Subject: Cordless light that looks like a wall switch

Hello,

Many of our customers have cupboards, sheds and stairs with no wiring, or rent and may not touch it. For them we want a battery LED light that looks and works like an ordinary wall switch. It is a plate whose face lights up, with a toggle lever in the middle: up is on, down is off. We expect to sell 300,000 a year.

It should pass for a switch plate, so keep the face within 85 x 130 mm and the body within 25 mm deep. With the lever at rest, nothing may stand more than 40 mm off the wall. With batteries it should weigh no more than 160 g.

We would like 200 lumens on fresh batteries and at least 2.5 hours from a set, and some dimming is fine. The batteries must be ordinary alkaline ones that any supermarket sells, changed without tools. The light may come off the wall for that. One put in backwards must do no harm.

The lever must rest only at on or off, and a finger should move it with 4 N or less at its tip. People are rough with switches. Allow for a 50 N thumb push along the wall against the end of its travel, a 100 N knock on its tip towards the wall, and 50 N pressed on the lit face.

Buyers should be able to hang it on two wood screws of 3 to 3.5 mm, with heads up to 7 mm. It should also hold on painted steel sheet from 0.5 mm thick, or on a smooth surface without drilling. Switching it must not lift it off or make it slide. It is for dry indoor use.

Our factory makes general household goods. It does pressing, machining, die casting, plastics moulding and extrusion, wire work, painting, plating, printing and electronics assembly, and the usual suppliers of standard parts are close by.

Kind regards

**Design reasoning**

**What the wall and the finger ask for**

1. **Loads.** At the limits, the lamp weighs 1.6 N and a flick adds 4 N, so a steel mounting must resist 5.6 N of sliding. A flick upwards tries to lift the lamp off its screws. The thumb and the knock must end in a solid stop, never in the electrical switch.

**Fitting the batteries round a central lever**

2. **Four AAA cells in series, 6 V.** Four AA cells weigh about 46 g more and would bring this 140 g lamp to 186 g, over the limit. Three AAA cells give 4.5 V. At 1.1 V a cell that leaves 0.3 V above a 3 V light source, so the lamp would be nearly dark with charge still in the cells.

3. **Two cells across each end.** Four in one bay need 54 mm lengthwise or 47 mm across, walls included. Even in a 130 mm plate that bay would reach within 18 mm of the centre, and the 60 mm light strips beside the lever need 30 mm. Two bays of two leave 60 mm free in the middle.

4. **Depth.** The stack is cover 1.5, cell space 10.7, bay roof 1.2, room for solder tags 2.7, reflector 1.2 and lens 2.7 mm. That makes 20 mm.

**Light from both sides of the lever**

5. **Two bought COB strips, 60 x 15 mm, in parallel.** In series they would need the full 6 V and fade as soon as the cells sagged. Each strip has its own ballast of three 39 ohm resistors in parallel, 13 ohm. If a strip shorts, each resistor takes about 6² / 39 = 0.92 W, only 8% under its 1 W rating. A hot case lowers that rating, so the board's temperature in this fault must be worked out before release. A short ahead of the ballast would be limited by the cells alone, so each bay has a resettable fuse right at its outer tag. It holds 0.75 A, or about 0.5 A at 60 °C, against the 0.42 A drawn. Two fuses of about 0.3 ohm act like 1.2 ohm more in each strip: (6 − 3) / 14.2 = 0.21 A.

6. **Brightness against hours and heat.** 0.42 A x 3 V x 135 lm/W gives about 170 lm. Reaching 200 lm takes 0.49 A, nearly 3 W in a closed plastic case, and leaves no margin on 2.5 hours. I keep 0.42 A. The ballast loses 1.2 W on a 70 x 22 mm board, almost the full inside width.

7. **Reflector and lens.** Sloping troughs 4 mm deep turn side light forward. The clear polystyrene lens has 1 mm prisms on its inner face to spread the light, and a smooth front. If pressed in by 0.9 mm, it lands on the reflector, which stands on props.

**A lever that must not stop halfway**

8. **An over-centre spring.** A slide switch worked directly by the lever has no snap, so the lever could rest midway. Here a coil spring stands between a ridge on the floor and a tail 6 mm below the pivot. It is 7.8 mm long at the stops and 5.5 mm at mid-swing, and presses with about 7.5 and 15 N. The lever swings 40 degrees each way, up for on and down for off.

9. **A fork with lost motion.** The fork meets the switch knob 10 degrees past dead centre. There the spring gives 14.5 N x 2.0 mm = 29 N·mm, and the knob needs 2.5 N x 5.1 mm = 13 N·mm. The spring therefore finishes the 3 mm stroke, not the finger.

10. **The collar takes the abuse.** The paddle stops on bevelled slot ends. In the knock, 100 N x sin 40° = 64 N bends it over the 10.3 mm beyond the stop. That is about 15 MPa in acetal that yields near 60. The pins see about 105 N sideways. Stop and pin seats are both in the collar, so these sideways forces balance within it.

**Three ways to hang**

11. **Screws.** Two keyholes, 31 mm apart, run crosswise. In upright ones a 50 N thumb push lifts the lamp off, as even a sprung neck holds only an estimated 3.5 N on a 3 mm shank. Here solid edges 3 mm deep take the push: 50 / (3 x 3) = 5.6 MPa, even if one screw bears it all. At its end each slot has a 0.5 mm dip. The lamp's weight settles it there, so that it does not slip sideways at rest. An upward flick lifts it out of the dip, and until it drops back only friction holds it sideways.

12. **Steel and smooth walls.** Four 15 x 3 mm magnets sit behind 0.5 mm lips, which keep the steel from pulling them out. Two hook-and-loop pads serve smooth walls. Permanent adhesive would block the rear battery covers. The loop halves peel off for the other mountings. The magnets resist only 8 N of sliding, far less than a 50 N thumb push. Two stick-on stops, 60 x 7.5 x 4 mm, therefore sit on the wall above and below the case. Their tape sees 50 / (60 x 7.5) = 0.11 MPa of shear, and about 0.36 MPa of pull at one edge.

**Cells that go in one way**

13. **Contacts and covers.** Coil springs press the cells: 2.4 N/mm x 2.5 mm = 6 N on the longest. Ribs stand 0.5 mm proud of the contact cones, so the flat end of a reversed cell touches nothing. Each cover has two tongues and a folded latch that a fingernail opens.

**Making**

At 300,000 a year every moulded piece earns its own tool.

- **Lever:** injection-moulded acetal, for low friction.
- **Wall stops:** extruded ABS bar, cut to length, with thin double-sided tape (not modelled).
- **Back housing, frame, collar, covers:** injection-moulded ABS. The housing's bays open to the rear and its magnet pockets to the inside, and the collar's pin seats open downward, so neither needs slides.
- **Lens:** moulded polystyrene, with a polished cavity, a prism-cut core and the gate on the hidden flange.
- **Reflector:** moulded ABS, coated with vacuum-deposited aluminium on the front only. Its straight pegs are melted into heads once the strips are on.
- **Contacts:** blanked and embossed 0.4 mm steel, nickel plated. They need no spring temper.
- **Springs:** coiled wire with closed ends.
- **Board:** 1 mm FR4, routed, placed and soldered.
- **Pads:** die-cut hook and loop tape, both from one die.
- **Bought:** strips, slide switch, fuses, ballast resistors (not modelled), magnets, 2.2 x 8 mm thread-forming screws, wire and cells.

**Assembly**

1. Solder the cell springs to their contacts, slide all contacts into the housing and bend the lugs over.
2. Solder the switch and resistors to the board and lay the board on its rails.
3. Stand the toggle spring on its ridge. Put the lever into the collar, lower both over spring and knob, and drive two screws.
4. Solder the fuses to the outer tags, the battery leads to the fuses, and the link wire. Glue in the magnets.
5. On the bench, solder leads to the strips and stake the strips to the reflector. Solder the free ends into the board and test the light.
6. Lay in the reflector, lens and frame, and drive four screws from the back.
7. Fit cells, covers and pads, and pack the wall stops with the lamp.

**Check against the brief**

- Face 85 x 130 mm: met, 76 x 114 mm; 129 mm long over the wall stops.
- Body 25 mm: met, 20 mm; 22.5 mm over collar and wall pads.
- 40 mm off the wall: met, 33.5 mm at rest and 37 mm at mid-swing, with pads.
- 160 g: met, 140 g by calculation; 144 g with the wall stops.
- 200 lm: **missed**, about 170 lm at the strips and less through the lens. The strips must give 190 lm/W, at a higher price: 0.42 A x 3 V x 190 lm/W = 239 lm, or 203 lm after an estimated 15% loss in lens and reflector. Supply of such strips and the light through the lens are still to be checked.
- 2.5 hours: to be tested. 0.75 Ah / 0.25 A mean current gives 3 hours.
- Ordinary cells, changed without tools: met by design; latch force, about 4.5 N, to be tested.
- Reversed cell: met, the circuit stays open.
- Rests only at on or off: **missed** near dead centre by estimate, to be tested. Friction may let a lever eased over slowly balance near dead centre, where the switch has not yet moved. An ABS lever, with friction of about 0.3, could do so within about 4 degrees, and above about 0.4 it could also rest against the knob. The acetal lever, at about 0.2, narrows the band to about 3 degrees. At the knob, friction then takes about 0.6 mm off the spring's 2.0 mm arm: 14.5 N x 1.4 mm = 20 N·mm, still above the 13 needed. Would the buyer accept the narrower band that remains?
- 4 N at the tip: estimated 2.9 N, to be tested.
- Thumb, knock and lens press: to be tested. Solid edges or the wall stops take the thumb's push along the wall. On steel it also tips the lamp with 50 N x 27 mm = 1350 N·mm; the magnets hold 20 N x 36 mm + 20 N x 77 mm = 2260 N·mm. On screws the tipping pulls one head with about 15 N. Paddle stress is low; collar, pins, lens, the stops' tape and the hook-and-loop pads are to be tested.
- Screws: met, shanks up to 3.5 mm pass the 3.6 mm slots and heads up to 7 mm pass the 8 mm entries. No sliding when switched: **missed** on screws. An upward flick of 4 N beats the lamp's weight of 1.4 N and can raise it by 3.6 + 0.5 − 3 = 1.1 mm at most before a solid edge stops it, and it drops back. Would the buyer accept this hop? Whether it creeps sideways under many flicks is to be tested.
- 0.5 mm steel: four magnets x 10 N x friction 0.2 = 8 N, above the 5.6 N needed. To be tested.
- Smooth surfaces: to be tested.
- Dry indoor use: met; the case is open at its keyholes.

Other weak spots, still open:

- The parts that clamp the lens can scatter by about 0.2 mm, so some lenses will be slightly loose or pinched. The frame needs small crush ribs over the lens flange.
- The cover and collar moulds have steep shut-off faces that will wear sooner, so these need replaceable inserts.
- On screws the slots leave up to 1.1 mm of play, so the lamp can rattle. The buyer must be asked about this together with the hop.
- A fuse that has tripped is hot and may mark the bay roof under it. It must be raised clear of the ABS.

The model that follows does not have the new strips, the crush ribs or the raised fuses yet. The buyer's answers on the lever, the hop and the rattle, and the board's temperature with a shorted strip, hold up its release.

design.py (build123d, millimetres) builds the pieces and their assembly, and ends with product, the parts list, where each made piece names the folder of its shop programs. Its other words: bodies: what moves as one, the first standing still; joins: how the copies of a body hold; joints: a tree, each at 0 in the pose drawn; holds_by: the pair that keeps a setting, or hand, or load; loose: taken away before the rest moves; stops: copies that meet at the end of a range; followers: pushed along until they touch; springs: their two ends; cables: drawn only; order: each copy with the way it comes from, and how far; show: about six seconds of the product at work; set: formed after fitting; pushed: stays until it is moved on; yearly: how many are made in a year; spec: the ratings, loads, sizes and flows of such a product; turn: leaves its place by turning.

FILE: design.py
from math import atan2, cos, degrees, dist, radians, sin, tan

from build123d import *


SIDES = (1, -1)

# Case
WIDTH, LENGTH, DEPTH, CORNER = 76, 114, 20, 4
SEAM, SHOULDER, RIM = 6.5, 16, 1.5  # heights of the seam and of the border's foot; flat round the window
SHOULDER_R, RIM_R, EDGE_R, FINE_R = 1.2, 2, 0.5, 0.3
WINDOW_W, WINDOW_L, WINDOW_R = 57, 95, 1.2
WALL, FLOOR, THIN, RIB = 2, 1.5, 1.2, 1
DRAFT, RIB_DRAFT, FIT, PLAY = 1, 0.6, 0.1, 0.2
LIP_T, LIP_H = 0.9, 1.2  # lap in the seam
SCREW_D, SCREW_L, HEAD_D, HEAD_H = 2.2, 8, 4.2, 1.8  # thread-forming pan-head screws for plastics
PILOT, PILOT_L, CLEAR, BOSS_D, SINK_D = 1.8, 9.5, 2.4, 4.7, 4.8
SCREW_X, SCREW_Y = 31.7, 50.7

# Mounting
KEY_ENTRY, KEY_SLOT, KEY_WAY, KEY_DIP, KEY_H, KEY_YS = 8, 3.6, 7, 0.5, 3, (15.5, -15.5)  # crosswise keyholes for 3.5 mm wood screws, heads 3 off the wall
MAGNET_D, MAGNET_T, MAGNET_SEAT, MAGNET_LIP, MAGNET_X, MAGNET_Y = 15, 3, 15.3, 0.5, 18, 20.5  # neodymium N42
PAD_W, PAD_L, PAD_T, PAD_R, PAD_X, PAD_GAP = 7, 50, 1.5, 1, 31.5, 0.5
STOP_L, STOP_W, WALL_STOP_H = 60, 7.5, 4  # stick-on stops above and below the case
STOP_Y = LENGTH / 2 - (SEAM + PAD_T - WALL_STOP_H) * tan(radians(DRAFT)) + STOP_W / 2  # against the drafted end of the case

# Lens, reflector and strips
FIELD_W, FIELD_L, PRISM, PRISM_H = 54, 92, 1, 0.3
FLANGE = (WINDOW_W + 2 * RIM, WINDOW_L + 2 * RIM, WINDOW_R + RIM)
BEAD_W, BEAD_H = 1.6, 0.8  # raised edge of the reflector, which centres the lens
STRIP_X, TROUGH_H = 16.75, 4
MOUTH, THROAT, BAND = (13, 58.5, 1.2), (8.3, 52, 1.2), (7, 51, 1.5)
COB_W, COB_L, COB_T, BAND_T = 15, 60, 1, 0.7  # the wide aluminium board spreads the heat
SOLDER_X, SOLDER_Y, SOLDER_W, SOLDER_T = 6.25, -28.75, 1.5, 0.1  # the strip's two pads lie clear of the trough
PEG_D, PEG_Y, STAKE_D, STAKE_H = 1.6, 28, 3, 0.7
DOWEL_D, SOCKET_D, DOWEL_H, DOWEL_X, DOWEL_Y = 1.8, 2.2, 2, 10, 47
PROP_W, PROP_X, PROP_Y, MID_PROP_Y = 4, 28, 15, 21  # props under the reflector's long edges, corners and middle
MIRROR_Z = DEPTH - FLOOR - THIN
COB_Z = MIRROR_Z - TROUGH_H

# Toggle: the paddle leans LEAN either way, until it lies on an end of the slot
COLLAR_W, COLLAR_L, COLLAR_R, COLLAR_TOP, SLOT_W = 15.5, 22.5, 1, 21, 10.4
PIVOT_Z, LEAN = 15, 40
HUB_R, HUB_W, PADDLE_L, TIP_T, TIP_W, TAPER = 9, 9.4, 20.5, 4.5, 8.8, 3
ROOT_T = TIP_T + 2 * PADDLE_L * tan(radians(TAPER))
SLOT_L = (ROOT_T * cos(radians(TAPER)) + 2 * (COLLAR_TOP - PIVOT_Z) * sin(radians(LEAN - TAPER))) / cos(radians(LEAN - TAPER))
SEAT_D, THRUST_D, CRADLE_X, CRADLE_W, STOP_H = 3.2, 5, 7.2, 3, 0.6
EAR_X, EAR_Z, EAR_T, EARS, GUSSET_Y, GUSSET_H = 10.6, 8.2, 1.8, (27, 16, 2.5), 3.4, 1.8
ARCH_W, ARCH_H, HORN_L, HORN_R = 13, 4.5, 6.2, 0.5

# Over-centre spring: it rocks between a ridge on the floor and the lever's tail, and presses with 7.5 N at the stops, 15 N at mid-swing
COIL_D, COIL_WIRE, COIL_TURNS, COIL_FREE, COIL_X = 5, 0.6, 4.5, 10, -3.5
TAIL_L, TAIL_W, TAIL_T, RIDGE_Z, RIDGE_T, ROCKER_R = 6, 5.2, 2.8, 2.7, 6, 0.4
NUB_W, NUB_L, TAIL_NUB, RIDGE_NUB = 3.5, 1.6, 2.2, 3.3
RIDGE = (COIL_X, 0, RIDGE_Z)
TAIL = (COIL_X, TAIL_L * sin(radians(LEAN)), PIVOT_Z - TAIL_L * cos(radians(LEAN)))
COIL_L, COIL_LEAN = dist(RIDGE, TAIL) - 2 * ROCKER_R, degrees(atan2(TAIL[1], TAIL[2] - RIDGE_Z))

# Switch and board
SWITCH, SWITCH_X, KNOB, KNOB_H, TRAVEL = (5.7, 11.5, 3.5), 3.2, 3, 4, 3
BOARD_W, BOARD_L, BOARD_T, BOARD_R, BOARD_Z = 70, 22, 1, 1, 3.5  # as wide as the case allows, to shed the resistors' heat
CUTOUTS = ((-6.8, 12.8, 8.4), (9.7, 7, 5.2))  # x, width and length, round the spring, cradle posts and ear bosses
WIRE_D, WIRE_X, WIRE_Y, WIRE_PITCH, WIRE_HOLE = 1, 21, 8.7, 3.7, 0.7
PIN_PITCH, PIN_HOLE = 3, 1
SPIGOT_X, SPIGOT_Y, SPIGOT_HOLE = 7.3, 9.2, 1.5  # the collar's spigots centre the switch under the pivot
BOARD_TOP = BOARD_Z + BOARD_T
SWITCH_PINS = [(SWITCH_X, k * PIN_PITCH) for k in (-1, 0, 1)]
WIRE_HOLES = [[(x + end * side * WIRE_PITCH / 2, end * WIRE_Y) for side in SIDES]  # plus and minus of battery, left strip, right strip
              for x, end in ((-WIRE_X, 1), (-WIRE_X, -1), (WIRE_X, -1))]

# Bays for AAA cells (IEC LR03, 10.5 x 44.5 at most)
CELL_D, CELL_L, PIP_D, PIP_H, CELL_PITCH, CELL_Z = 10.3, 44.3, 3.7, 1.2, 11, 6.8
PLATE_T, PLATE_W, PLATE_UP, PLATE_DOWN, PLATE_R, PLATE_EDGE = 0.4, 9.6, 5.4, 4.4, 0.8, 1.2
BUTTON_D, BUTTON_H, BUTTON_R, BUTTON_SLOPE = 4.8, 0.8, 0.8, 25
TAB_W, TAB_X, LUG_L, TAG_L, TAG_HOLE = 2.5, 2.5, 3, 3.4, 1
TAG_EYE = PLATE_UP + TAG_L - TAB_W / 2
SPRING_D, SPRING_WIRE, SPRING_L, SPRING_FREE = 4.2, 0.5, 5, 7.3
SPRING_SEAT = PLATE_T + ((BUTTON_D - SPRING_D) / 2 + SPRING_WIRE) * tan(radians(BUTTON_SLOPE))  # the end coil lies on the cone's flank
BAY_Y, DIVIDER_L, DIVIDER_H, HOLDER_Z = 42.5, 25, 4, 3
GUARD = 0.5  # the holders stand proud of the buttons, so a reversed cell makes no contact
BAY_L, BAY_W, BAY_H = SPRING_SEAT + SPRING_L + CELL_L + BUTTON_H + PLATE_T, 2 * CELL_PITCH, CELL_Z + PLATE_UP
ROOF_Z = BAY_H + THIN
CELL_YS = [end * BAY_Y + side * CELL_PITCH / 2 for end in (1, -1) for side in (1, -1)]
FUSE_L, FUSE_W, FUSE_T = 4.5, 3.2, 0.6
FUSE_X = (FUSE_L - BAY_L) / 2 + PLATE_T  # on the bay's roof, against the solder tag

# Battery covers
COVER_W, COVER_GAP = 56.6, 0.3
COVER_IN, COVER_OUT = BAY_Y - BAY_W / 2 - THIN, LENGTH / 2 - FIT
LATCH_X, LATCH_Y, LATCH_W, LATCH_H, FOLD_X, FOLD_R, BARB = 31.7, 40, 12, 10, 29.1, 0.55, 0.9
NAIL_W, NAIL_L = 8, 2.5
TONGUE_W, TONGUE_L, TONGUE_PITCH = 4, 1.5, 9

SUB = Mode.SUBTRACT
ON_LINE = (Align.CENTER, Align.MIN)


def two(x, y):
    return [(x, y), (-x, -y)]


def four(x, y):
    return two(x, y) + two(x, -y)


def inset(by):
    """Width, length and corner radius of the case, so far inside its outline."""
    return WIDTH - 2 * by, LENGTH - 2 * by, CORNER - by


def level(piece, z):
    """The edges of a piece that lie at this height."""
    return piece.edges().filter_by_position(Axis.Z, z - 0.01, z + 0.01)


def block(w, l, r, z0, z1, at=((0, 0),), mode=Mode.ADD, draft=DRAFT):
    """A drafted pad or pocket, w x l with corners r at z0, that narrows toward z1."""
    with BuildSketch(*[Plane((x, y, z0), (1, 0, 0), (0, 0, z1 - z0)) for x, y in at]) as outline:
        RectangleRounded(w, l, r) if r else Rectangle(w, l)
    extrude(outline.sketch, abs(z1 - z0), taper=draft, mode=mode)


def post(d, z0, z1, at=((0, 0),), mode=Mode.ADD, draft=DRAFT):
    """A drafted boss or bore, d across at z0, that narrows toward z1."""
    with BuildSketch(*[Plane((x, y, z0), (1, 0, 0), (0, 0, z1 - z0)) for x, y in at]) as outline:
        Circle(d / 2)
    extrude(outline.sketch, abs(z1 - z0), taper=draft, mode=mode)


def rocker(long, thick, high, nub):
    """A blade on whose round edge, the X axis, an end coil of the toggle spring rocks; its nub stands in the coil."""
    with BuildPart() as blade:
        with BuildSketch(Plane.YZ):
            with BuildLine():
                edge = CenterArc((0, 0), ROCKER_R, 195, 150)
                Polyline(edge @ 1, (thick / 2, high), (-thick / 2, high), edge @ 0)
            make_face()
        extrude(amount=long, both=True)
        block(long, 2 * thick, 0, high, -NUB_L, mode=Mode.INTERSECT, draft=RIB_DRAFT)
        block(NUB_W, nub, nub / 2 - FIT, high, -NUB_L, draft=RIB_DRAFT)
        fillet(level(blade, -NUB_L), nub / 2 - FINE_R)
    return blade.part


def make_frame():
    shoulder, top, rebate = SHOULDER - SEAM, DEPTH - SEAM, LIP_H + PLAY
    knee = shoulder - WALL / 2
    with BuildPart() as frame:
        # skirt and sloping border
        block(*inset(0), 0, shoulder)
        with BuildSketch(Plane.XY.offset(top)) as rim:
            RectangleRounded(*FLANGE)
        loft([frame.faces().sort_by(Axis.Z)[-1], rim.sketch])
        fillet(level(frame, top), RIM_R)
        fillet(level(frame, shoulder), SHOULDER_R)
        # hollow, with a seat for the lens, a rebate, and four bosses tied to the walls
        with BuildPart(mode=SUB) as room:
            block(*inset(WALL), 0, knee)
            with BuildSketch(Plane.XY.offset(top - FLOOR)) as seat:
                offset(RectangleRounded(*FLANGE), PLAY)
            loft([room.faces().sort_by(Axis.Z)[-1], seat.sketch])
            fillet(level(room, knee), RIB)
            block(*inset(WALL - LIP_T - PLAY), 0, rebate)
            post(BOSS_D, top, 0, four(SCREW_X, SCREW_Y), SUB, RIB_DRAFT)
            block(BOSS_D, THIN, 0, top, rebate, four(SCREW_X + BOSS_D / 2, SCREW_Y), SUB, RIB_DRAFT)
            block(THIN, BOSS_D, 0, top, rebate, four(SCREW_X, SCREW_Y + BOSS_D / 2), SUB, RIB_DRAFT)
        post(PILOT, 0, PILOT_L, four(SCREW_X, SCREW_Y), SUB, RIB_DRAFT)
        block(WINDOW_W, WINDOW_L, WINDOW_R, top, top - FLOOR, mode=SUB, draft=0)
    return frame.part


def make_lens():
    top = DEPTH - MIRROR_Z
    with BuildPart() as lens:
        block(*FLANGE, 0, THIN)
        block(WINDOW_W - 2 * PLAY, WINDOW_L - 2 * PLAY, WINDOW_R - PLAY, THIN, top)
        fillet(level(lens, top), FINE_R)
        block(FIELD_W, FIELD_L, 0, 0, THIN - PRISM_H, mode=SUB, draft=0)
        block(COLLAR_W + 2 * PLAY, COLLAR_L + 2 * PLAY, EDGE_R, 0, top, mode=SUB, draft=0)
        # two crossed sets of V-grooves leave a grid of pyramids on the inner face
        for plane, across, along in ((Plane.XZ, FIELD_W, FIELD_L), (Plane.YZ, FIELD_L, FIELD_W)):
            teeth = [((across - k * PRISM) / 2, THIN - k % 2 * PRISM_H) for k in range(2 * across // PRISM + 1)]
            with BuildSketch(plane.offset(-along / 2)):
                Polygon(*teeth, (-across / 2, 0), (across / 2, 0), align=None)
            extrude(amount=along, mode=SUB, clean=False)
    return lens.part


def troughs(wall):
    """The room in both troughs of the reflector, grown by wall."""
    with BuildPart() as both:
        for x in (STRIP_X, -STRIP_X):
            for (w, l, r), z in ((MOUTH, 0), (THROAT, -TROUGH_H)):
                with BuildSketch(Plane((x, 0, z))):
                    RectangleRounded(w + 2 * wall, l + 2 * wall, r + wall)
            loft()
    return both.part


def make_reflector(staked=True):
    pegs, under = four(STRIP_X, PEG_Y), -TROUGH_H - COB_T
    end_d = STAKE_D if staked else PEG_D
    with BuildPart() as reflector:
        block(*FLANGE, -THIN, 0)
        block(FIELD_W - 2 * PLAY, FIELD_L - 2 * PLAY, EDGE_R, 0, BEAD_H)
        block(FIELD_W - 2 * (BEAD_W - BEAD_H), FIELD_L - 2 * (BEAD_W - BEAD_H), 0, BEAD_H, 0, mode=SUB, draft=45)
        add(troughs(FLOOR))
        fillet([e for e in level(reflector, -THIN) if abs(abs(e.center().X) - STRIP_X) < THROAT[0]], EDGE_R)
        post(STAKE_D, -THIN, -TROUGH_H, pegs)
        add(troughs(0), mode=SUB)
        block(COLLAR_W + 3 * PLAY, COLLAR_L + 3 * PLAY, EDGE_R, -THIN, 0, mode=SUB, draft=0)
        # dowels into the back housing; pegs through the strips, their ends melted down to heads
        post(DOWEL_D, -THIN, -THIN - DOWEL_H, four(DOWEL_X, DOWEL_Y))
        post(PEG_D, -TROUGH_H, under, pegs, draft=0)
        post(end_d, under, under - STAKE_H * (STAKE_D / end_d) ** 2, pegs, draft=0)
    return reflector.part


def make_back_housing():
    bays, ears, magnets, pads = two(0, BAY_Y), two(EAR_X, 0), four(MAGNET_X, MAGNET_Y), two(PAD_X, 0)
    screws, dowels, shelf = four(SCREW_X, SCREW_Y), four(DOWEL_X, DOWEL_Y), MIRROR_Z - THIN
    recess_w, recess_l, end = COVER_W + 2 * COVER_GAP, LENGTH / 2 - COVER_IN + COVER_GAP, LENGTH / 2 - WALL
    holder, flare = PLATE_T + BUTTON_H + GUARD, 2 * (BAY_H - FLOOR) * tan(radians(RIB_DRAFT))
    with BuildPart() as back:
        # tray with a lip
        block(*inset(0), SEAM, 0)
        fillet(level(back, 0), EDGE_R)
        block(*inset(WALL - LIP_T), SEAM, SEAM + LIP_H)
        block(*inset(WALL), SEAM + LIP_H, FLOOR, mode=SUB)
        fillet(level(back, FLOOR), EDGE_R)
        # two bays, open to the rear, each in a recess for its cover and with a rib between its cells
        block(recess_w + 2 * THIN, recess_l, 0, FLOOR, FLOOR + THIN, two(0, (LENGTH - recess_l) / 2 - THIN))
        block(BAY_L + 2 * FLOOR, BAY_W + flare + 2 * THIN, 0, FLOOR, ROOF_Z, bays, draft=RIB_DRAFT)
        fillet(level(back, ROOF_Z), RIB)
        block(BAY_L + 2 * FLOOR, THIN, 0, FLOOR, SEAM + LIP_H, two(0, end))
        block(recess_w, recess_l, 0, 0, FLOOR, two(0, (LENGTH - recess_l) / 2), SUB)
        block(BAY_L + flare, BAY_W + flare, 0, FLOOR, BAY_H, bays, SUB, RIB_DRAFT)
        fillet(level(back, BAY_H).filter_by(Axis.X), RIB)
        block(DIVIDER_L, THIN, 0, BAY_H, BAY_H - DIVIDER_H, bays)
        # T-slots for the contacts; in the roof, slits for their lugs and wide notches round their solder tags
        block(2 * holder - RIB, BAY_W + THIN, 0, BAY_H, HOLDER_Z, four((BAY_L - RIB) / 2, BAY_Y), draft=RIB_DRAFT)
        for side, wide, ys in ((-1, PLATE_W, CELL_YS), (1, PLATE_W + CELL_PITCH, (BAY_Y, -BAY_Y))):
            for t, w in ((PLATE_T + PLAY, wide + 2 * PLAY), (2 * holder, wide - 2 * PLATE_EDGE)):
                block(t + flare, w + flare, 0, FLOOR, BAY_H, [(side * (BAY_L - t) / 2, y) for y in ys], SUB, RIB_DRAFT)
            block(RIB, TAB_W + 2 * PLAY, 0, BAY_H, ROOF_Z, [(side * (BAY_L - RIB) / 2, y + side * TAB_X) for y in ys], SUB, 0)
        block(2 * (FLOOR + FIT), TAB_W + 2 * RIB, 0, BAY_H, ROOF_Z, [(-BAY_L / 2, y + TAB_X) for y in CELL_YS], SUB, 0)
        # the end walls are cored out beside the cells
        block(BAY_L + flare, 2 * WALL, 0, FLOOR, SEAM - PLAY, two(0, end - WALL), SUB, RIB_DRAFT)
        # openings for each cover's tongues and latch, and a notch for the fingernail
        reach = (COVER_W - BAY_L) / 2 + TONGUE_L + 2 * PLAY
        for side in SIDES:
            block(reach, TONGUE_W + 2 * PLAY, 0, FLOOR, HOLDER_Z, two(-(BAY_L + reach) / 2, LATCH_Y + side * TONGUE_PITCH / 2), SUB, 0)
        reach = LATCH_X - BAY_L / 2 - FLOOR
        block(reach, LATCH_W + 2 * PLAY, 0, 0, FLOOR + THIN, two(LATCH_X - reach / 2, LATCH_Y), SUB, 0)
        block(2 * NAIL_L, NAIL_W, WALL, 0, FLOOR, two(LATCH_X, LATCH_Y), SUB, 0)
        # sunk seats for the case screws, and sockets and props for the reflector
        post(SINK_D + 2 * RIB, FLOOR, SEAM, screws)
        post(SINK_D, 0, SEAM - FLOOR, screws, SUB)
        post(CLEAR, 0, SEAM, screws, SUB, 0)
        post(SOCKET_D + 2 * RIB, ROOF_Z, shelf, dowels)
        post(SOCKET_D, ROOF_Z, shelf, dowels, SUB, 0)
        for w, l in ((PROP_W, THIN), (THIN, PROP_W)):
            block(w, l, 0, FLOOR, shelf, four(PROP_X, PROP_Y), draft=RIB_DRAFT)
        block(PROP_W, THIN, 0, FLOOR, shelf, four((BAY_L + PROP_W) / 2 + THIN, WINDOW_L / 2), draft=RIB_DRAFT)
        block(FLOOR, PROP_W, 0, FLOOR, shelf, four(CRADLE_X, MID_PROP_Y), draft=RIB_DRAFT)
        # pad recesses, and pockets that take the magnets from inside, behind a lip
        post(MAGNET_SEAT + 2 * THIN, FLOOR, MAGNET_LIP + MAGNET_T, magnets)
        block(PAD_W + 2 * (PAD_GAP + THIN), PAD_L + 2 * (PAD_GAP + THIN), 0, FLOOR, PAD_T + THIN, pads)
        post(MAGNET_SEAT, MAGNET_LIP, MAGNET_LIP + MAGNET_T, magnets, SUB, 0)
        post(MAGNET_D - THIN, 0, MAGNET_LIP, magnets, SUB, 0)
        block(PAD_W + 2 * PAD_GAP, PAD_L + 2 * PAD_GAP, PAD_R + PAD_GAP, 0, PAD_T, pads, SUB)
        # crosswise keyholes: solid edges take a push up or down, and the shank settles in a dip at the slot's end
        block(KEY_WAY, KEY_ENTRY, 0, FLOOR, KEY_H, [(KEY_WAY / 2, y) for y in KEY_YS])
        with BuildSketch(*[Plane((0, y, 0)) for y in KEY_YS]) as keyhole:
            Rectangle(KEY_WAY, KEY_SLOT)
            with Locations((-KEY_WAY / 2, 0)):
                Circle(KEY_ENTRY / 2)
            with Locations((KEY_WAY / 2, KEY_DIP / 2)):
                Rectangle(KEY_SLOT, KEY_SLOT + KEY_DIP)
            fillet(keyhole.vertices().group_by(Axis.X)[-1], EDGE_R)
        extrude(amount=KEY_H, mode=SUB)
        # switch holder: rails under the board, clear of the wood screws' heads, cradle posts and ear bosses
        block(THIN, BOARD_L, 0, FLOOR, BOARD_Z, two(CRADLE_X, 0))
        block(FLOOR, CRADLE_W, 0, FLOOR, PIVOT_Z - THIN, two(CRADLE_X, 0), draft=RIB_DRAFT)
        with Locations((0, 0, PIVOT_Z)):
            Cylinder(SEAT_D / 2, 2 * EAR_X, rotation=(0, 90, 0), mode=SUB)
        block(EAR_X - CRADLE_X, 2 * THIN, 0, FLOOR, EAR_Z, two((EAR_X + CRADLE_X) / 2, 0))
        post(BOSS_D, FLOOR, EAR_Z, ears)
        post(PILOT, EAR_Z, THIN, ears, SUB, RIB_DRAFT)
        # ridge under the toggle spring; on its flank the loose spring leans toward the tail while the lever is fitted
        add(Location(RIDGE, (180, 0, 0)) * rocker(TAIL_W + THIN, RIDGE_T, RIDGE_Z - FLOOR, RIDGE_NUB))
    return back.part

def make_battery_cover():
    edge, heel, tab, catch = COVER_W / 2, BAY_L / 2 + FLOOR + FIT, LATCH_X - FIT, FLOOR + FIT
    with BuildPart() as cover:
        # folded latch: its heel backs on the bay's wall, its barb slopes along its swing, and the legs meet before they yield
        with BuildSketch(Plane.XZ):
            with BuildLine():
                inner = CenterArc((FOLD_X, LATCH_H), FOLD_R, 0, 180)
                outer = CenterArc((FOLD_X, LATCH_H), FOLD_R + THIN, 0, 180)
                Polyline(inner @ 1, (heel + THIN, 0), (heel, 0), outer @ 1)
                Polyline(inner @ 0, (tab - FLOOR - PLAY, 0), (tab, 0), (tab, catch), (LATCH_X + BARB, catch + BARB / 2),
                         (LATCH_X + BARB, catch + BARB), (tab - FINE_R, LATCH_H / 2), outer @ 0)
            make_face()
        extrude(amount=LATCH_W, both=True)
        block(WIDTH, LATCH_W, 0, 0, DEPTH, mode=Mode.INTERSECT)
        # plate, flush with the rear and with the end of the case
        block(COVER_W, COVER_OUT - COVER_IN, EDGE_R, 0, FLOOR, [(0, (COVER_IN + COVER_OUT) / 2 - LATCH_Y)], draft=0)
        # tongues
        with BuildSketch(*[Plane.XZ.offset(side * TONGUE_PITCH / 2) for side in SIDES]):
            Polygon((THIN - edge, FLOOR), (THIN - edge, FLOOR + THIN), (-edge - TONGUE_L, FLOOR + THIN),
                    (-edge - TONGUE_L, catch), (-edge, catch), (-edge, FLOOR), align=None)
        extrude(amount=TONGUE_W / 2, both=True)
    return cover.part


def collar_foot(by=0):
    """Width, length and corner radius of the collar where it stands on the board, so far inside its outline."""
    grow = 2 * ((COLLAR_TOP - BOARD_TOP) * tan(radians(DRAFT)) - by)
    return COLLAR_W + grow, COLLAR_L + grow, COLLAR_R

def make_collar():
    top, pivot, ear = COLLAR_TOP - BOARD_TOP, PIVOT_Z - BOARD_TOP, EAR_Z - BOARD_TOP
    with BuildPart() as collar:
        block(*collar_foot(), 0, top)
        fillet(level(collar, top), FINE_R)
        # ears with a gusset on either side of each screw, and spigots into the board
        block(*EARS, ear, ear + EAR_T)
        block(EARS[0] - RIB, FLOOR, 0, ear + EAR_T, ear + EAR_T + GUSSET_H, two(0, GUSSET_Y))
        post(CLEAR, ear, ear + EAR_T, two(EAR_X, 0), SUB, 0)
        post(SPIGOT_HOLE - FIT, 0, PLAY - BOARD_T, two(SPIGOT_X, SPIGOT_Y), draft=15)
        block(*collar_foot(FLOOR), 0, top - FLOOR, mode=SUB)
        fillet(level(collar, top - FLOOR), EDGE_R)
        # slot
        block(SLOT_W, SLOT_L - 2 * STOP_H * tan(radians(LEAN - TAPER)), 0, top - FLOOR, top, mode=SUB, draft=0)
        # its ends are bevelled, so that the paddle stops on a face
        with BuildSketch(Plane.YZ), Locations((0, top)):
            Trapezoid(SLOT_L, STOP_H, 90 - LEAN + TAPER, rotation=180, align=ON_LINE)
        extrude(amount=SLOT_W / 2, both=True, mode=SUB)
        # arches at the ends and under the ears leave four feet that hold the board down
        block(ARCH_W, LENGTH, 0, 0, ARCH_H, mode=SUB)
        block(*EARS, 0, ear, mode=SUB)
        # pin seats, open downward
        with BuildPart(mode=SUB):
            with BuildSketch(Plane.YZ):
                Trapezoid(SEAT_D + 2 * pivot * tan(radians(DRAFT)), pivot, 90 - DRAFT, align=ON_LINE)
                with Locations((0, pivot)):
                    Circle(SEAT_D / 2)
            extrude(amount=EAR_X, both=True)
            block(*collar_foot(), 0, top, mode=Mode.INTERSECT)
    return collar.part


def make_lever():
    low = -HUB_R
    with BuildPart() as lever:
        with BuildSketch(Plane.YZ) as profile:
            Circle(HUB_R)
            split(bisect_by=Plane.XZ, keep=Keep.BOTTOM)
            Trapezoid(ROOT_T, PADDLE_L, 90 - TAPER, align=ON_LINE)
            fillet(profile.vertices().group_by(Axis.Y)[-2], EDGE_R)
        extrude(amount=HUB_W, both=True)
        # fork on the right cheek: a horn meets the knob 10 degrees past dead centre, and has pushed it home at the stop
        with BuildSketch(Plane.YZ):
            with BuildLine():
                tip = CenterArc(Vector(HORN_R + (KNOB - TRAVEL) / 2, -HORN_L).rotate(Axis.Z, LEAN), HORN_R, 180, 155)
                Polyline(tip @ 1, (HUB_R - WALL, 0), ((tip @ 0).X - FIT, 0), tip @ 0)
            make_face()
            mirror(about=Plane.YZ)
        extrude(amount=HUB_W, dir=(1, 0, 0))
        with BuildSketch(Plane.XZ):
            half = [(HUB_W / 2 - FIT, low), (HUB_W / 2, 0), (TIP_W / 2, PADDLE_L)]
            Polygon(*half, *[(-x, z) for x, z in reversed(half)], align=None)
        extrude(amount=2 * HUB_R, both=True, mode=Mode.INTERSECT)
        fillet(level(lever, PADDLE_L), EDGE_R)
        # pivot pins with thrust shoulders
        Cylinder((SEAT_D - PLAY) / 2, COLLAR_W - FIT, rotation=(0, 90, 0))
        Cylinder(THRUST_D / 2, COLLAR_W - 2 * FLOOR - PLAY, rotation=(0, 90, 0))
        # hub and paddle are hollow, but for a rib on the left cheek that carries the tail
        with BuildPart(mode=SUB):
            with BuildSketch(Plane.YZ):
                Circle(HUB_R - FLOOR)
                Rectangle(2 * (HUB_R - FLOOR), -low, align=(Align.CENTER, Align.MAX))
                Trapezoid(ROOT_T - 2 * FLOOR, PADDLE_L - FLOOR, 90 - TAPER, align=ON_LINE)
            extrude(amount=HUB_W, both=True)
            block(HUB_W - 2 * FLOOR + PLAY, 2 * HUB_R, 0, low, PADDLE_L, mode=Mode.INTERSECT, draft=RIB_DRAFT)
            block(TAIL_W, TAIL_T, 0, 0, PADDLE_L, [(COIL_X, 0)], SUB, -RIB_DRAFT)
        add(Pos(COIL_X, 0, -TAIL_L) * rocker(TAIL_W, TAIL_T, TAIL_L, TAIL_NUB))
    return lever.part


def contact_plate(cells, rim=0):
    """A plate with a shallow cone for each cell. The cone leads in and meets a cell's pip, or centres the end coil of a spring."""
    buttons = [((k - (cells - 1) / 2) * CELL_PITCH, 0) for k in range(cells)]
    wide, high = PLATE_W + (cells - 1) * CELL_PITCH, PLATE_UP + PLATE_DOWN
    with BuildPart() as plate:
        block(wide + 2 * rim, high + 2 * rim, PLATE_R, 0, PLATE_T, [(0, PLATE_UP - high / 2)], draft=0)
        post(BUTTON_D, PLATE_T, PLATE_T + BUTTON_H, buttons, draft=90 - BUTTON_SLOPE)
        post(BUTTON_D - 2 * PLATE_T * tan(radians(BUTTON_SLOPE / 2)), 0, BUTTON_H, buttons, SUB, 90 - BUTTON_SLOPE)
        for z, r in ((PLATE_T, BUTTON_R), (BUTTON_H, BUTTON_R), (0, BUTTON_R + PLATE_T), (BUTTON_H + PLATE_T, BUTTON_R + PLATE_T)):
            fillet([e for e in level(plate, z) if e.is_closed], r)
    return plate.part


def contact(cells, bent):
    radius = 1.5 * PLATE_T
    with BuildPart() as plate:
        add(contact_plate(cells))
        # a lug, bent over the roof of the bay after fitting, holds the plate
        with BuildSketch(Plane.YZ.offset(-TAB_X)):
            with BuildLine():
                stem = Line((PLATE_UP, PLATE_T / 2), (PLATE_UP + THIN - PLATE_T, PLATE_T / 2))
                knee = JernArc(stem @ 1, stem % 1, radius, 90) if bent else PolarLine(stem @ 1, radius * radians(90), 0)
                Line(knee @ 1, knee @ 1 + (knee % 1) * LUG_L)
            trace(line_width=PLATE_T)
        extrude(amount=TAB_W / 2, both=True)
        # a single contact's solder tag stays upright, clear of the plastic, with an eye for its wire
        if cells == 1:
            block(TAB_W, TAG_L + RIB, EDGE_R, 0, PLATE_T, [(TAB_X, PLATE_UP + (TAG_L - RIB) / 2)], draft=0)
            post(TAG_HOLE, 0, PLATE_T, [(TAB_X, TAG_EYE)], SUB, 0)
    return plate.part


def make_bridge_contact(bent=True):
    return contact(2, bent)


def make_single_contact(bent=True):
    return contact(1, bent)


def coil(d, wire_d, length):
    with BuildPart() as spring:
        post(d, 0, length, draft=0)
        post(d - 2 * wire_d, 0, length, mode=SUB, draft=0)
    return spring.part


def make_cell_spring():
    return coil(SPRING_D, SPRING_WIRE, SPRING_L)


def make_toggle_spring():
    return coil(COIL_D, COIL_WIRE, COIL_L)


def make_circuit_board():
    with BuildPart() as board:
        with BuildSketch():
            RectangleRounded(BOARD_W, BOARD_L, BOARD_R)
            for x, w, l in CUTOUTS:
                with Locations((x, 0)):
                    RectangleRounded(w, l, BOARD_R, mode=SUB)
            with Locations(*sum(WIRE_HOLES, [])):
                Circle(WIRE_HOLE / 2, mode=SUB)
            with Locations(*SWITCH_PINS):
                Circle(PIN_HOLE / 2, mode=SUB)
            with Locations(*two(SPIGOT_X, SPIGOT_Y)):
                Circle(SPIGOT_HOLE / 2, mode=SUB)
        extrude(amount=BOARD_T)
    return board.part


def make_mounting_pad():
    with BuildPart() as pad:
        block(PAD_W, PAD_L, PAD_R, 0, PAD_T, draft=0)
    return pad.part


def make_wall_stop():
    with BuildPart() as stop:
        block(STOP_L, STOP_W, 0, 0, WALL_STOP_H, draft=0)
    return stop.part


def make_cob_led_strip():
    with BuildPart() as strip:
        block(COB_W, COB_L, EDGE_R, 0, -COB_T, draft=0)
        block(*BAND, 0, BAND_T, draft=0)
        fillet(level(strip, BAND_T), EDGE_R)
        block(SOLDER_W, SOLDER_W, 0, 0, SOLDER_T, [(side * SOLDER_X, SOLDER_Y) for side in SIDES], draft=0)
        post(PEG_D + PLAY, -COB_T, 0, two(0, PEG_Y), SUB, 0)
    return strip.part


def make_slide_switch():
    w, l, h = SWITCH
    with BuildPart() as switch:
        block(w, l, 0, 0, h, draft=0)
        block(KNOB + PLAY, KNOB + TRAVEL, 0, h - 1, h, mode=SUB, draft=0)
        block(w - 1, l - 1, 0, h - 2.5, h - 0.5, mode=SUB, draft=0)
        block(0.8, 0.4, 0, 0, -2, [(0, y) for x, y in SWITCH_PINS], draft=0)
    return switch.part


def make_switch_knob():
    w, l, h = SWITCH
    with BuildPart() as knob:
        block(w - 1 - FIT, l - 1 - TRAVEL, 0, h - 2.45, h - 0.55, draft=0)
        block(KNOB, KNOB, 0, h - 1, h + KNOB_H, draft=0)
    return knob.part


def make_fuse():
    with BuildPart() as fuse:
        block(FUSE_L, FUSE_W, 0, 0, FUSE_T, draft=0)
    return fuse.part


def make_cell():
    with BuildPart() as cell:
        post(CELL_D, 0, CELL_L - PIP_H, draft=0)
        fillet(cell.edges().filter_by(GeomType.CIRCLE), EDGE_R)
        post(PIP_D, CELL_L - PIP_H, CELL_L, draft=0)
    return cell.part


def make_magnet():
    with BuildPart() as magnet:
        post(MAGNET_D, 0, MAGNET_T, draft=0)
        fillet(magnet.edges().filter_by(GeomType.CIRCLE), 0.2)
    return magnet.part


def make_screw():
    with BuildPart() as screw:
        with BuildSketch(Plane.XZ) as section:
            Polygon((0, -SCREW_L), (0.2, -SCREW_L), (SCREW_D / 2, 0.8 * SCREW_D - SCREW_L), (SCREW_D / 2, 0),
                    (HEAD_D / 2, 0), (HEAD_D / 2, HEAD_H), (0, HEAD_H), align=None)
            fillet(section.vertices().group_by(Axis.Y)[-1].sort_by(Axis.X)[-1], HEAD_H / 2)
        revolve(axis=Axis.Z)
        with Locations((0, 0, HEAD_H)), PolarLocations(0, 2, angular_range=180):
            Box(SCREW_D, 0.5, 2, mode=SUB)
    return screw.part


def place(x=0, y=0, z=0):
    """A point of the case, whose rear lies on the two wall pads."""
    return x, y, z + PAD_T


def on_wall(side, y, off=0):
    """On the axis of a cell, so far off the left (-1) or right (1) end wall of its bay, facing inward."""
    return Plane(place(side * (BAY_L / 2 - off), y, CELL_Z), (0, -side, 0), (-side, 0, 0)).location


if __name__ == "__main__":
    cover, single, bridge, spring = make_battery_cover(), make_single_contact(), make_bridge_contact(), make_cell_spring()
    strip, cell, magnet, pad, screw = make_cob_led_strip(), make_cell(), make_magnet(), make_mounting_pad(), make_screw()
    stop, fuse = make_wall_stop(), make_fuse()
    minus_ends = list(zip(SIDES * 2, CELL_YS))
    assembly = Compound(children=[
        Location(place()) * make_back_housing(),  # Back housing-1
        Location(place(z=SEAM)) * make_frame(),  # Frame-1
        Location(place(z=MIRROR_Z)) * make_lens(),  # Lens-1
        Location(place(z=MIRROR_Z)) * make_reflector(),  # Reflector-1
        *[Location(place(x, 0, COB_Z)) * strip for x in (-STRIP_X, STRIP_X)],  # COB LED strip
        Location(place(z=BOARD_TOP)) * make_collar(),  # Collar-1
        Location(place(z=PIVOT_Z), (LEAN, 0, 0)) * make_lever(),  # Lever-1
        Location(place(*RIDGE), (-COIL_LEAN, 0, 0)) * Pos(Z=ROCKER_R) * make_toggle_spring(),  # Toggle spring-1
        Location(place(z=BOARD_Z)) * make_circuit_board(),  # Circuit board-1
        Location(place(SWITCH_X, 0, BOARD_TOP)) * make_slide_switch(),  # Slide switch-1
        Location(place(SWITCH_X, TRAVEL / 2, BOARD_TOP)) * make_switch_knob(),  # Switch knob-1
        *[Location(place(FUSE_X, y + TAB_X, ROOF_Z)) * fuse for y in (CELL_YS[0], CELL_YS[3])],  # Fuse
        *[on_wall(-1, y) * single for y in CELL_YS],  # Single contact
        *[on_wall(1, end * BAY_Y) * bridge for end in SIDES],  # Bridge contact
        *[on_wall(side, y, SPRING_SEAT) * spring for side, y in minus_ends],  # Cell spring
        *[on_wall(side, y, SPRING_SEAT + SPRING_L) * cell for side, y in minus_ends],  # Cell
        *[Location(place(y=end * LATCH_Y), (0, 0, turn)) * cover for end, turn in zip(SIDES, (0, 180))],  # Battery cover
        *[Location(place(*at, MAGNET_LIP)) * magnet for at in four(MAGNET_X, MAGNET_Y)],  # Magnet
        *[Location(place(*at)) * pad for at in two(PAD_X, 0)],  # Mounting pad
        *[Location(place(*at, -PAD_T)) * pad for at in two(PAD_X, 0)],  # Wall pad
        *[Location(place(*at, -PAD_T)) * stop for at in two(0, STOP_Y)],  # Wall stop
        *[Location(place(*at, SEAM - FLOOR), (180, 0, 0)) * screw for at in four(SCREW_X, SCREW_Y)],  # Screw
        *[Location(place(*at, EAR_Z + EAR_T)) * screw for at in two(EAR_X, 0)],  # Screw
    ])

# Wiring: the four cells lie in series between the outer tags; the board switches them onto both strips, 0.21 A each
LEAD_X, LINK_X, RUN_Z, TAG_Z, LOOP = 31.5, 33, 8.5, CELL_Z + TAG_EYE, 4


def copies(name, *numbers):
    return [f"{name}-{n}" for n in numbers]


def wire(colour, *points):
    """A lead through these points, soldered at both ends."""
    ways = [Vector(b) - Vector(a) for a, b in zip(points[:1] + points, points[1:] + points[-1:])]
    return {"d": WIRE_D, "finish": f"{colour} plastic", "through": [["case", place(*p), list(w.normalized())] for p, w in zip(points, ways)]}


def into_board(x, y, z):
    return (x, y, z - WIRE_D), (x, y, BOARD_TOP)


def from_tag(y):
    """Out of the eye of the contact at y, toward the side wall."""
    return [((PLATE_T - BAY_L - out) / 2, y + TAB_X, TAG_Z) for out in (0, LOOP)]


def battery_lead(colour, y, hole):
    """From the far end of the fuse at the contact at y into the board."""
    end = y / abs(y)
    over = [(-WIRE_X, BAY_Y), (-WIRE_X - WIRE_D, COVER_IN + WALL), (-PROP_X, COVER_IN), (-LEAD_X, MID_PROP_Y)]
    start = FUSE_X + (FUSE_L - WIRE_D) / 2, y + TAB_X, ROOF_Z + FUSE_T + WIRE_D / 2
    return wire(colour, start, *[(x, end * out, TAG_Z + PLAY) for x, out in over], (-LEAD_X, hole[1] + LOOP * end, BAY_H),
                (-PROP_X, hole[1] + end, BAY_H - WIRE_D), *into_board(*hole, RUN_Z + end))


def strip_lead(colour, x, side, hole):
    """With a loop of slack along the side wall, so that the reflector can lie beside the housing for soldering."""
    end, out, top = x / STRIP_X, x + side * (COB_W + LOOP) / 2, COB_Z + SOLDER_T + WIRE_D / 2
    z = RUN_Z - side * end * WIRE_D
    return wire(colour, (x + side * SOLDER_X, SOLDER_Y, top), (out, SOLDER_Y, top), (out, SOLDER_Y + WIRE_D, z),
                (end * LEAD_X, SOLDER_Y + 2 * LOOP, z), (end * LEAD_X, 0, z), (end * PROP_X, 0, z),
                (end * (PROP_X - WALL), hole[1], z), *into_board(*hole, z))


WHITE = {"material": "ABS", "finish": "white plastic"}
SLIDE_SWITCH = "slide switch SPDT 1 A 30 V, 11.5 x 5.7 x 3.5, travel 3"
SPRUNG = ["Bridge contact-1", "Single contact-2", "Bridge contact-2", "Single contact-4"]  # the plates under springs 1 to 4
UP, DOWN = [0, 0, 1], [0, 0, -1]
PADDLE_TIP = place(0, -PADDLE_L * sin(radians(LEAN)), PIVOT_Z + PADDLE_L * cos(radians(LEAN)))

product = {
    "name": "Toggle wall light with two COB strips",
    "yearly": 300000,
    "pieces": {
        "Back housing": {"folder": "back_housing", **WHITE},
        "Frame": {"folder": "frame", **WHITE},
        "Lens": {"folder": "lens", "material": "PS", "finish": "clear"},
        "Reflector": {"folder": "reflector", "material": "ABS", "finish": "chrome", "set": True},
        "Collar": {"folder": "collar", **WHITE},
        "Lever": {"folder": "lever", "material": "acetal (POM)", "finish": "white plastic"},
        "Battery cover": {"folder": "battery_cover", **WHITE},
        "Toggle spring": {"folder": "toggle_spring", "material": "spring steel", "finish": "blackened steel"},
        "Single contact": {"folder": "single_contact", "material": "steel DC01", "finish": "nickel", "set": True},
        "Bridge contact": {"folder": "bridge_contact", "material": "steel DC01", "finish": "nickel", "set": True},
        "Cell spring": {"folder": "cell_spring", "material": "spring steel", "finish": "nickel"},
        "Circuit board": {"folder": "circuit_board", "material": "FR4", "finish": "green plastic"},
        "Mounting pad": {"folder": "mounting_pad", "material": "fabric", "finish": "black fabric"},  # self-adhesive hook tape
        "Wall pad": {"folder": "mounting_pad", "material": "fabric", "finish": "white fabric"},  # self-adhesive loop tape from the same die
        "Wall stop": {"folder": "wall_stop", **WHITE},  # stuck to the wall with thin double-sided tape
        "COB LED strip": {"bought": "COB LED strip 60 x 15, white, 3 V 0.3 A 0.9 W", "material": "aluminium", "finish": "#f6f07a plastic", "grams": 2.7},
        "Slide switch": {"bought": SLIDE_SWITCH, "material": "steel", "finish": "nickel", "grams": 0.7},
        "Switch knob": {"bought": SLIDE_SWITCH, "material": "acetal (POM)", "finish": "black plastic", "grams": 0.15},
        "Fuse": {"bought": "resettable fuse 1812, hold 0.75 A, 4.5 x 3.2 x 0.6", "material": "FR4", "finish": "green plastic", "grams": 0.03},
        "Cell": {"bought": "CELL AAA", "grams": 11.5},
        "Magnet": {"bought": f"MAGNET {MAGNET_D}x{MAGNET_T}"},
        "Screw": {"bought": f"TAPPING {SCREW_D}x{SCREW_L}"},
    },
    "bodies": {"case": ["Back housing-1"], "lever": ["Lever-1"], "knob": ["Switch knob-1"], "wall pad 1": ["Wall pad-1"], "wall pad 2": ["Wall pad-2"],
               "wall stop 1": ["Wall stop-1"], "wall stop 2": ["Wall stop-2"]},
    "joins": [
        *[[c, "Back housing-1", "stake"] for c in SPRUNG + copies("Single contact", 1, 3)],  # the lug is bent over, not upset
        *[[f"Cell spring-{n}", c, "solder"] for n, c in enumerate(SPRUNG, 1)],
        *[[c, "Back housing-1", "glue"] for c in copies("Magnet", 1, 2, 3, 4) + copies("Mounting pad", 1, 2)],
        *[[c, "Back housing-1", "snap"] for c in copies("Battery cover", 1, 2)],  # unlatched, it swings on its tongues and comes off
        *[["Reflector-1", c, "stake"] for c in copies("COB LED strip", 1, 2)],
        ["Slide switch-1", "Circuit board-1", "solder"],
        ["Fuse-1", "Single contact-1", "solder"],
        ["Fuse-2", "Single contact-4", "solder"],
    ],
    "joints": [
        {"name": "toggle", "type": "hinge", "on": "case", "moves": "lever", "at": place(z=PIVOT_Z), "axis": [-1, 0, 0],
         "range": [0, 2 * LEAN], "holds_by": ["Toggle spring-1", "Lever-1"]},
        {"name": "switch", "type": "slide", "on": "case", "moves": "knob", "at": place(SWITCH_X, 0, BOARD_TOP + SWITCH[2]), "axis": [0, -1, 0],
         "range": [0, TRAVEL], "holds_by": ["Slide switch-1", "Switch knob-1"]},
        # the wall pads cling to the hooks; they are peeled off where the lamp hangs on screws or magnets
        *[{"name": f"peel {n}", "type": "slide", "on": "case", "moves": f"wall pad {n}", "at": place(*at), "axis": DOWN, "range": [0, 10], "loose": True}
          for n, at in enumerate(two(PAD_X, 0), 1)],
        # the wall stops stay on the wall when the lamp comes off
        *[{"name": f"leave stop {n}", "type": "slide", "on": "case", "moves": f"wall stop {n}", "at": place(*at), "axis": DOWN, "range": [0, 10], "loose": True}
          for n, at in enumerate(two(0, STOP_Y), 1)],
    ],

    "stops": [{"joint": "toggle", "at": at, "between": ["Lever-1", "Collar-1"]} for at in (0, 2 * LEAN)],
    "followers": [{"joint": "switch", "between": ["Switch knob-1", "Lever-1"], "pushed": True}],
    # from axis to axis of the two round edges: the coil itself is shorter by their radii
    "springs": [{"copy": "Toggle spring-1", "from": ["case", place(*RIDGE)], "to": ["lever", place(*TAIL)]}],
    "cables": [
        battery_lead("red", CELL_YS[0], WIRE_HOLES[0][0]),
        wire("blue", *from_tag(CELL_YS[1]), *[(-LINK_X, k * COVER_IN, TAG_Z) for k in (1, 0.5, -0.5, -1)], *from_tag(CELL_YS[2])[::-1]),
        battery_lead("black", CELL_YS[3], WIRE_HOLES[0][1]),
        *[strip_lead(colour, x, side, hole) for x, holes in zip((-STRIP_X, STRIP_X), WIRE_HOLES[1:])
          for colour, side, hole in zip(("red", "black"), (-1, 1), holes)],
    ],
    "order": [
        {"put": ["Back housing-1"]},
        {"put": copies("Single contact", 1, 3), "from": DOWN, "travel": 25},
        *[step for n, plate in enumerate(SPRUNG, 1) for step in (
            {"group": f"sprung contact {n}", "steps": [{"put": [plate]}, {"put": [f"Cell spring-{n}"], "from": [(-1) ** n, 0, 0], "travel": 10}]},
            {"put": [f"@sprung contact {n}"], "from": DOWN, "travel": 25})],
        {"group": "board", "steps": [
            {"put": ["Circuit board-1"]},
            {"put": ["Slide switch-1", "Switch knob-1"], "from": UP, "travel": 10}]},
        {"put": ["@board"], "from": UP, "travel": 20},
        {"put": ["Toggle spring-1"], "from": list((Vector(TAIL) - Vector(RIDGE)).normalized()), "travel": 20},
        {"group": "toggle", "steps": [
            {"put": ["Collar-1"]},
            {"put": ["Lever-1"], "turn": {"at": place(z=PIVOT_Z), "axis": [-1, 0, 0], "angle": LEAN}, "from": DOWN, "travel": 35}]},
        {"put": ["@toggle"], "from": UP, "travel": 20},
        {"put": copies("Screw", 5, 6), "from": UP, "travel": 35},
        {"put": copies("Fuse", 1, 2), "from": UP, "travel": 20},
        {"put": copies("Magnet", 1, 2, 3, 4), "from": UP, "travel": 35},
        # the strips get their leads and are staked on the bench; then the leads' free ends are soldered into the board from above
        {"group": "lamp", "steps": [
            {"put": ["Reflector-1"]},
            {"put": copies("COB LED strip", 1, 2), "from": DOWN, "travel": 10}]},
        {"put": ["@lamp"], "path": [[0, 0, 6], [0, -8, 12]]},
        {"put": ["Lens-1"], "path": [[0, 0, 4], [0, -8, 12]]},
        {"put": ["Frame-1"], "from": UP, "travel": 30},
        {"put": copies("Screw", 1, 2, 3, 4), "from": DOWN, "travel": 20},
        {"put": copies("Cell", 1, 2, 3, 4), "from": DOWN, "travel": 20},  # each is tilted in, minus end first, against its spring
        *[{"put": [f"Battery cover-{n}"], "turn": {"at": place(-side * (COVER_W / 2 + COVER_GAP), 0, FLOOR), "axis": [0, side, 0], "angle": 13},
           "path": [[side * TONGUE_L, 0, -0.3], [0, 0, -15]]} for n, side in enumerate(SIDES, 1)],
        *[{"put": copies(pad, 1, 2), "from": DOWN, "travel": 10} for pad in ("Mounting pad", "Wall pad", "Wall stop")],
    ],
    "show": [
        {"move": {"toggle": 2 * LEAN}, "seconds": 1.2},
        {"light": True, "seconds": 2.8},
        {"move": {"toggle": 0}, "seconds": 1},
        {"light": False, "seconds": 1},
    ],

    "spec": {
        "size": [WIDTH, 2 * STOP_Y + STOP_W, None], "grams": 144, "volts": 6, "ip": 20,  # with the wall stops; the lamp alone is LENGTH long and weighs 140 g
        "watts": 2.5, "run_hours": 3,  # fresh cells give 0.42 A and about 170 lm; the light dims as they run down, at a mean 0.25 A
        "work": [{"drive": "toggle", "by": "finger", "out": "switch", "travel": TRAVEL, "newtons": 2.5}],
        "loads": [{"on": "Lever-1", "newtons": 50, "way": [0, -1, 0], "at": PADDLE_TIP},  # a thumb, against the stop
                  {"on": "Lever-1", "newtons": 100, "way": DOWN, "at": PADDLE_TIP},  # a knock
                  {"on": "Lens-1", "newtons": 50, "way": DOWN, "at": place(0, WINDOW_L / 3, DEPTH)}],
    },
}
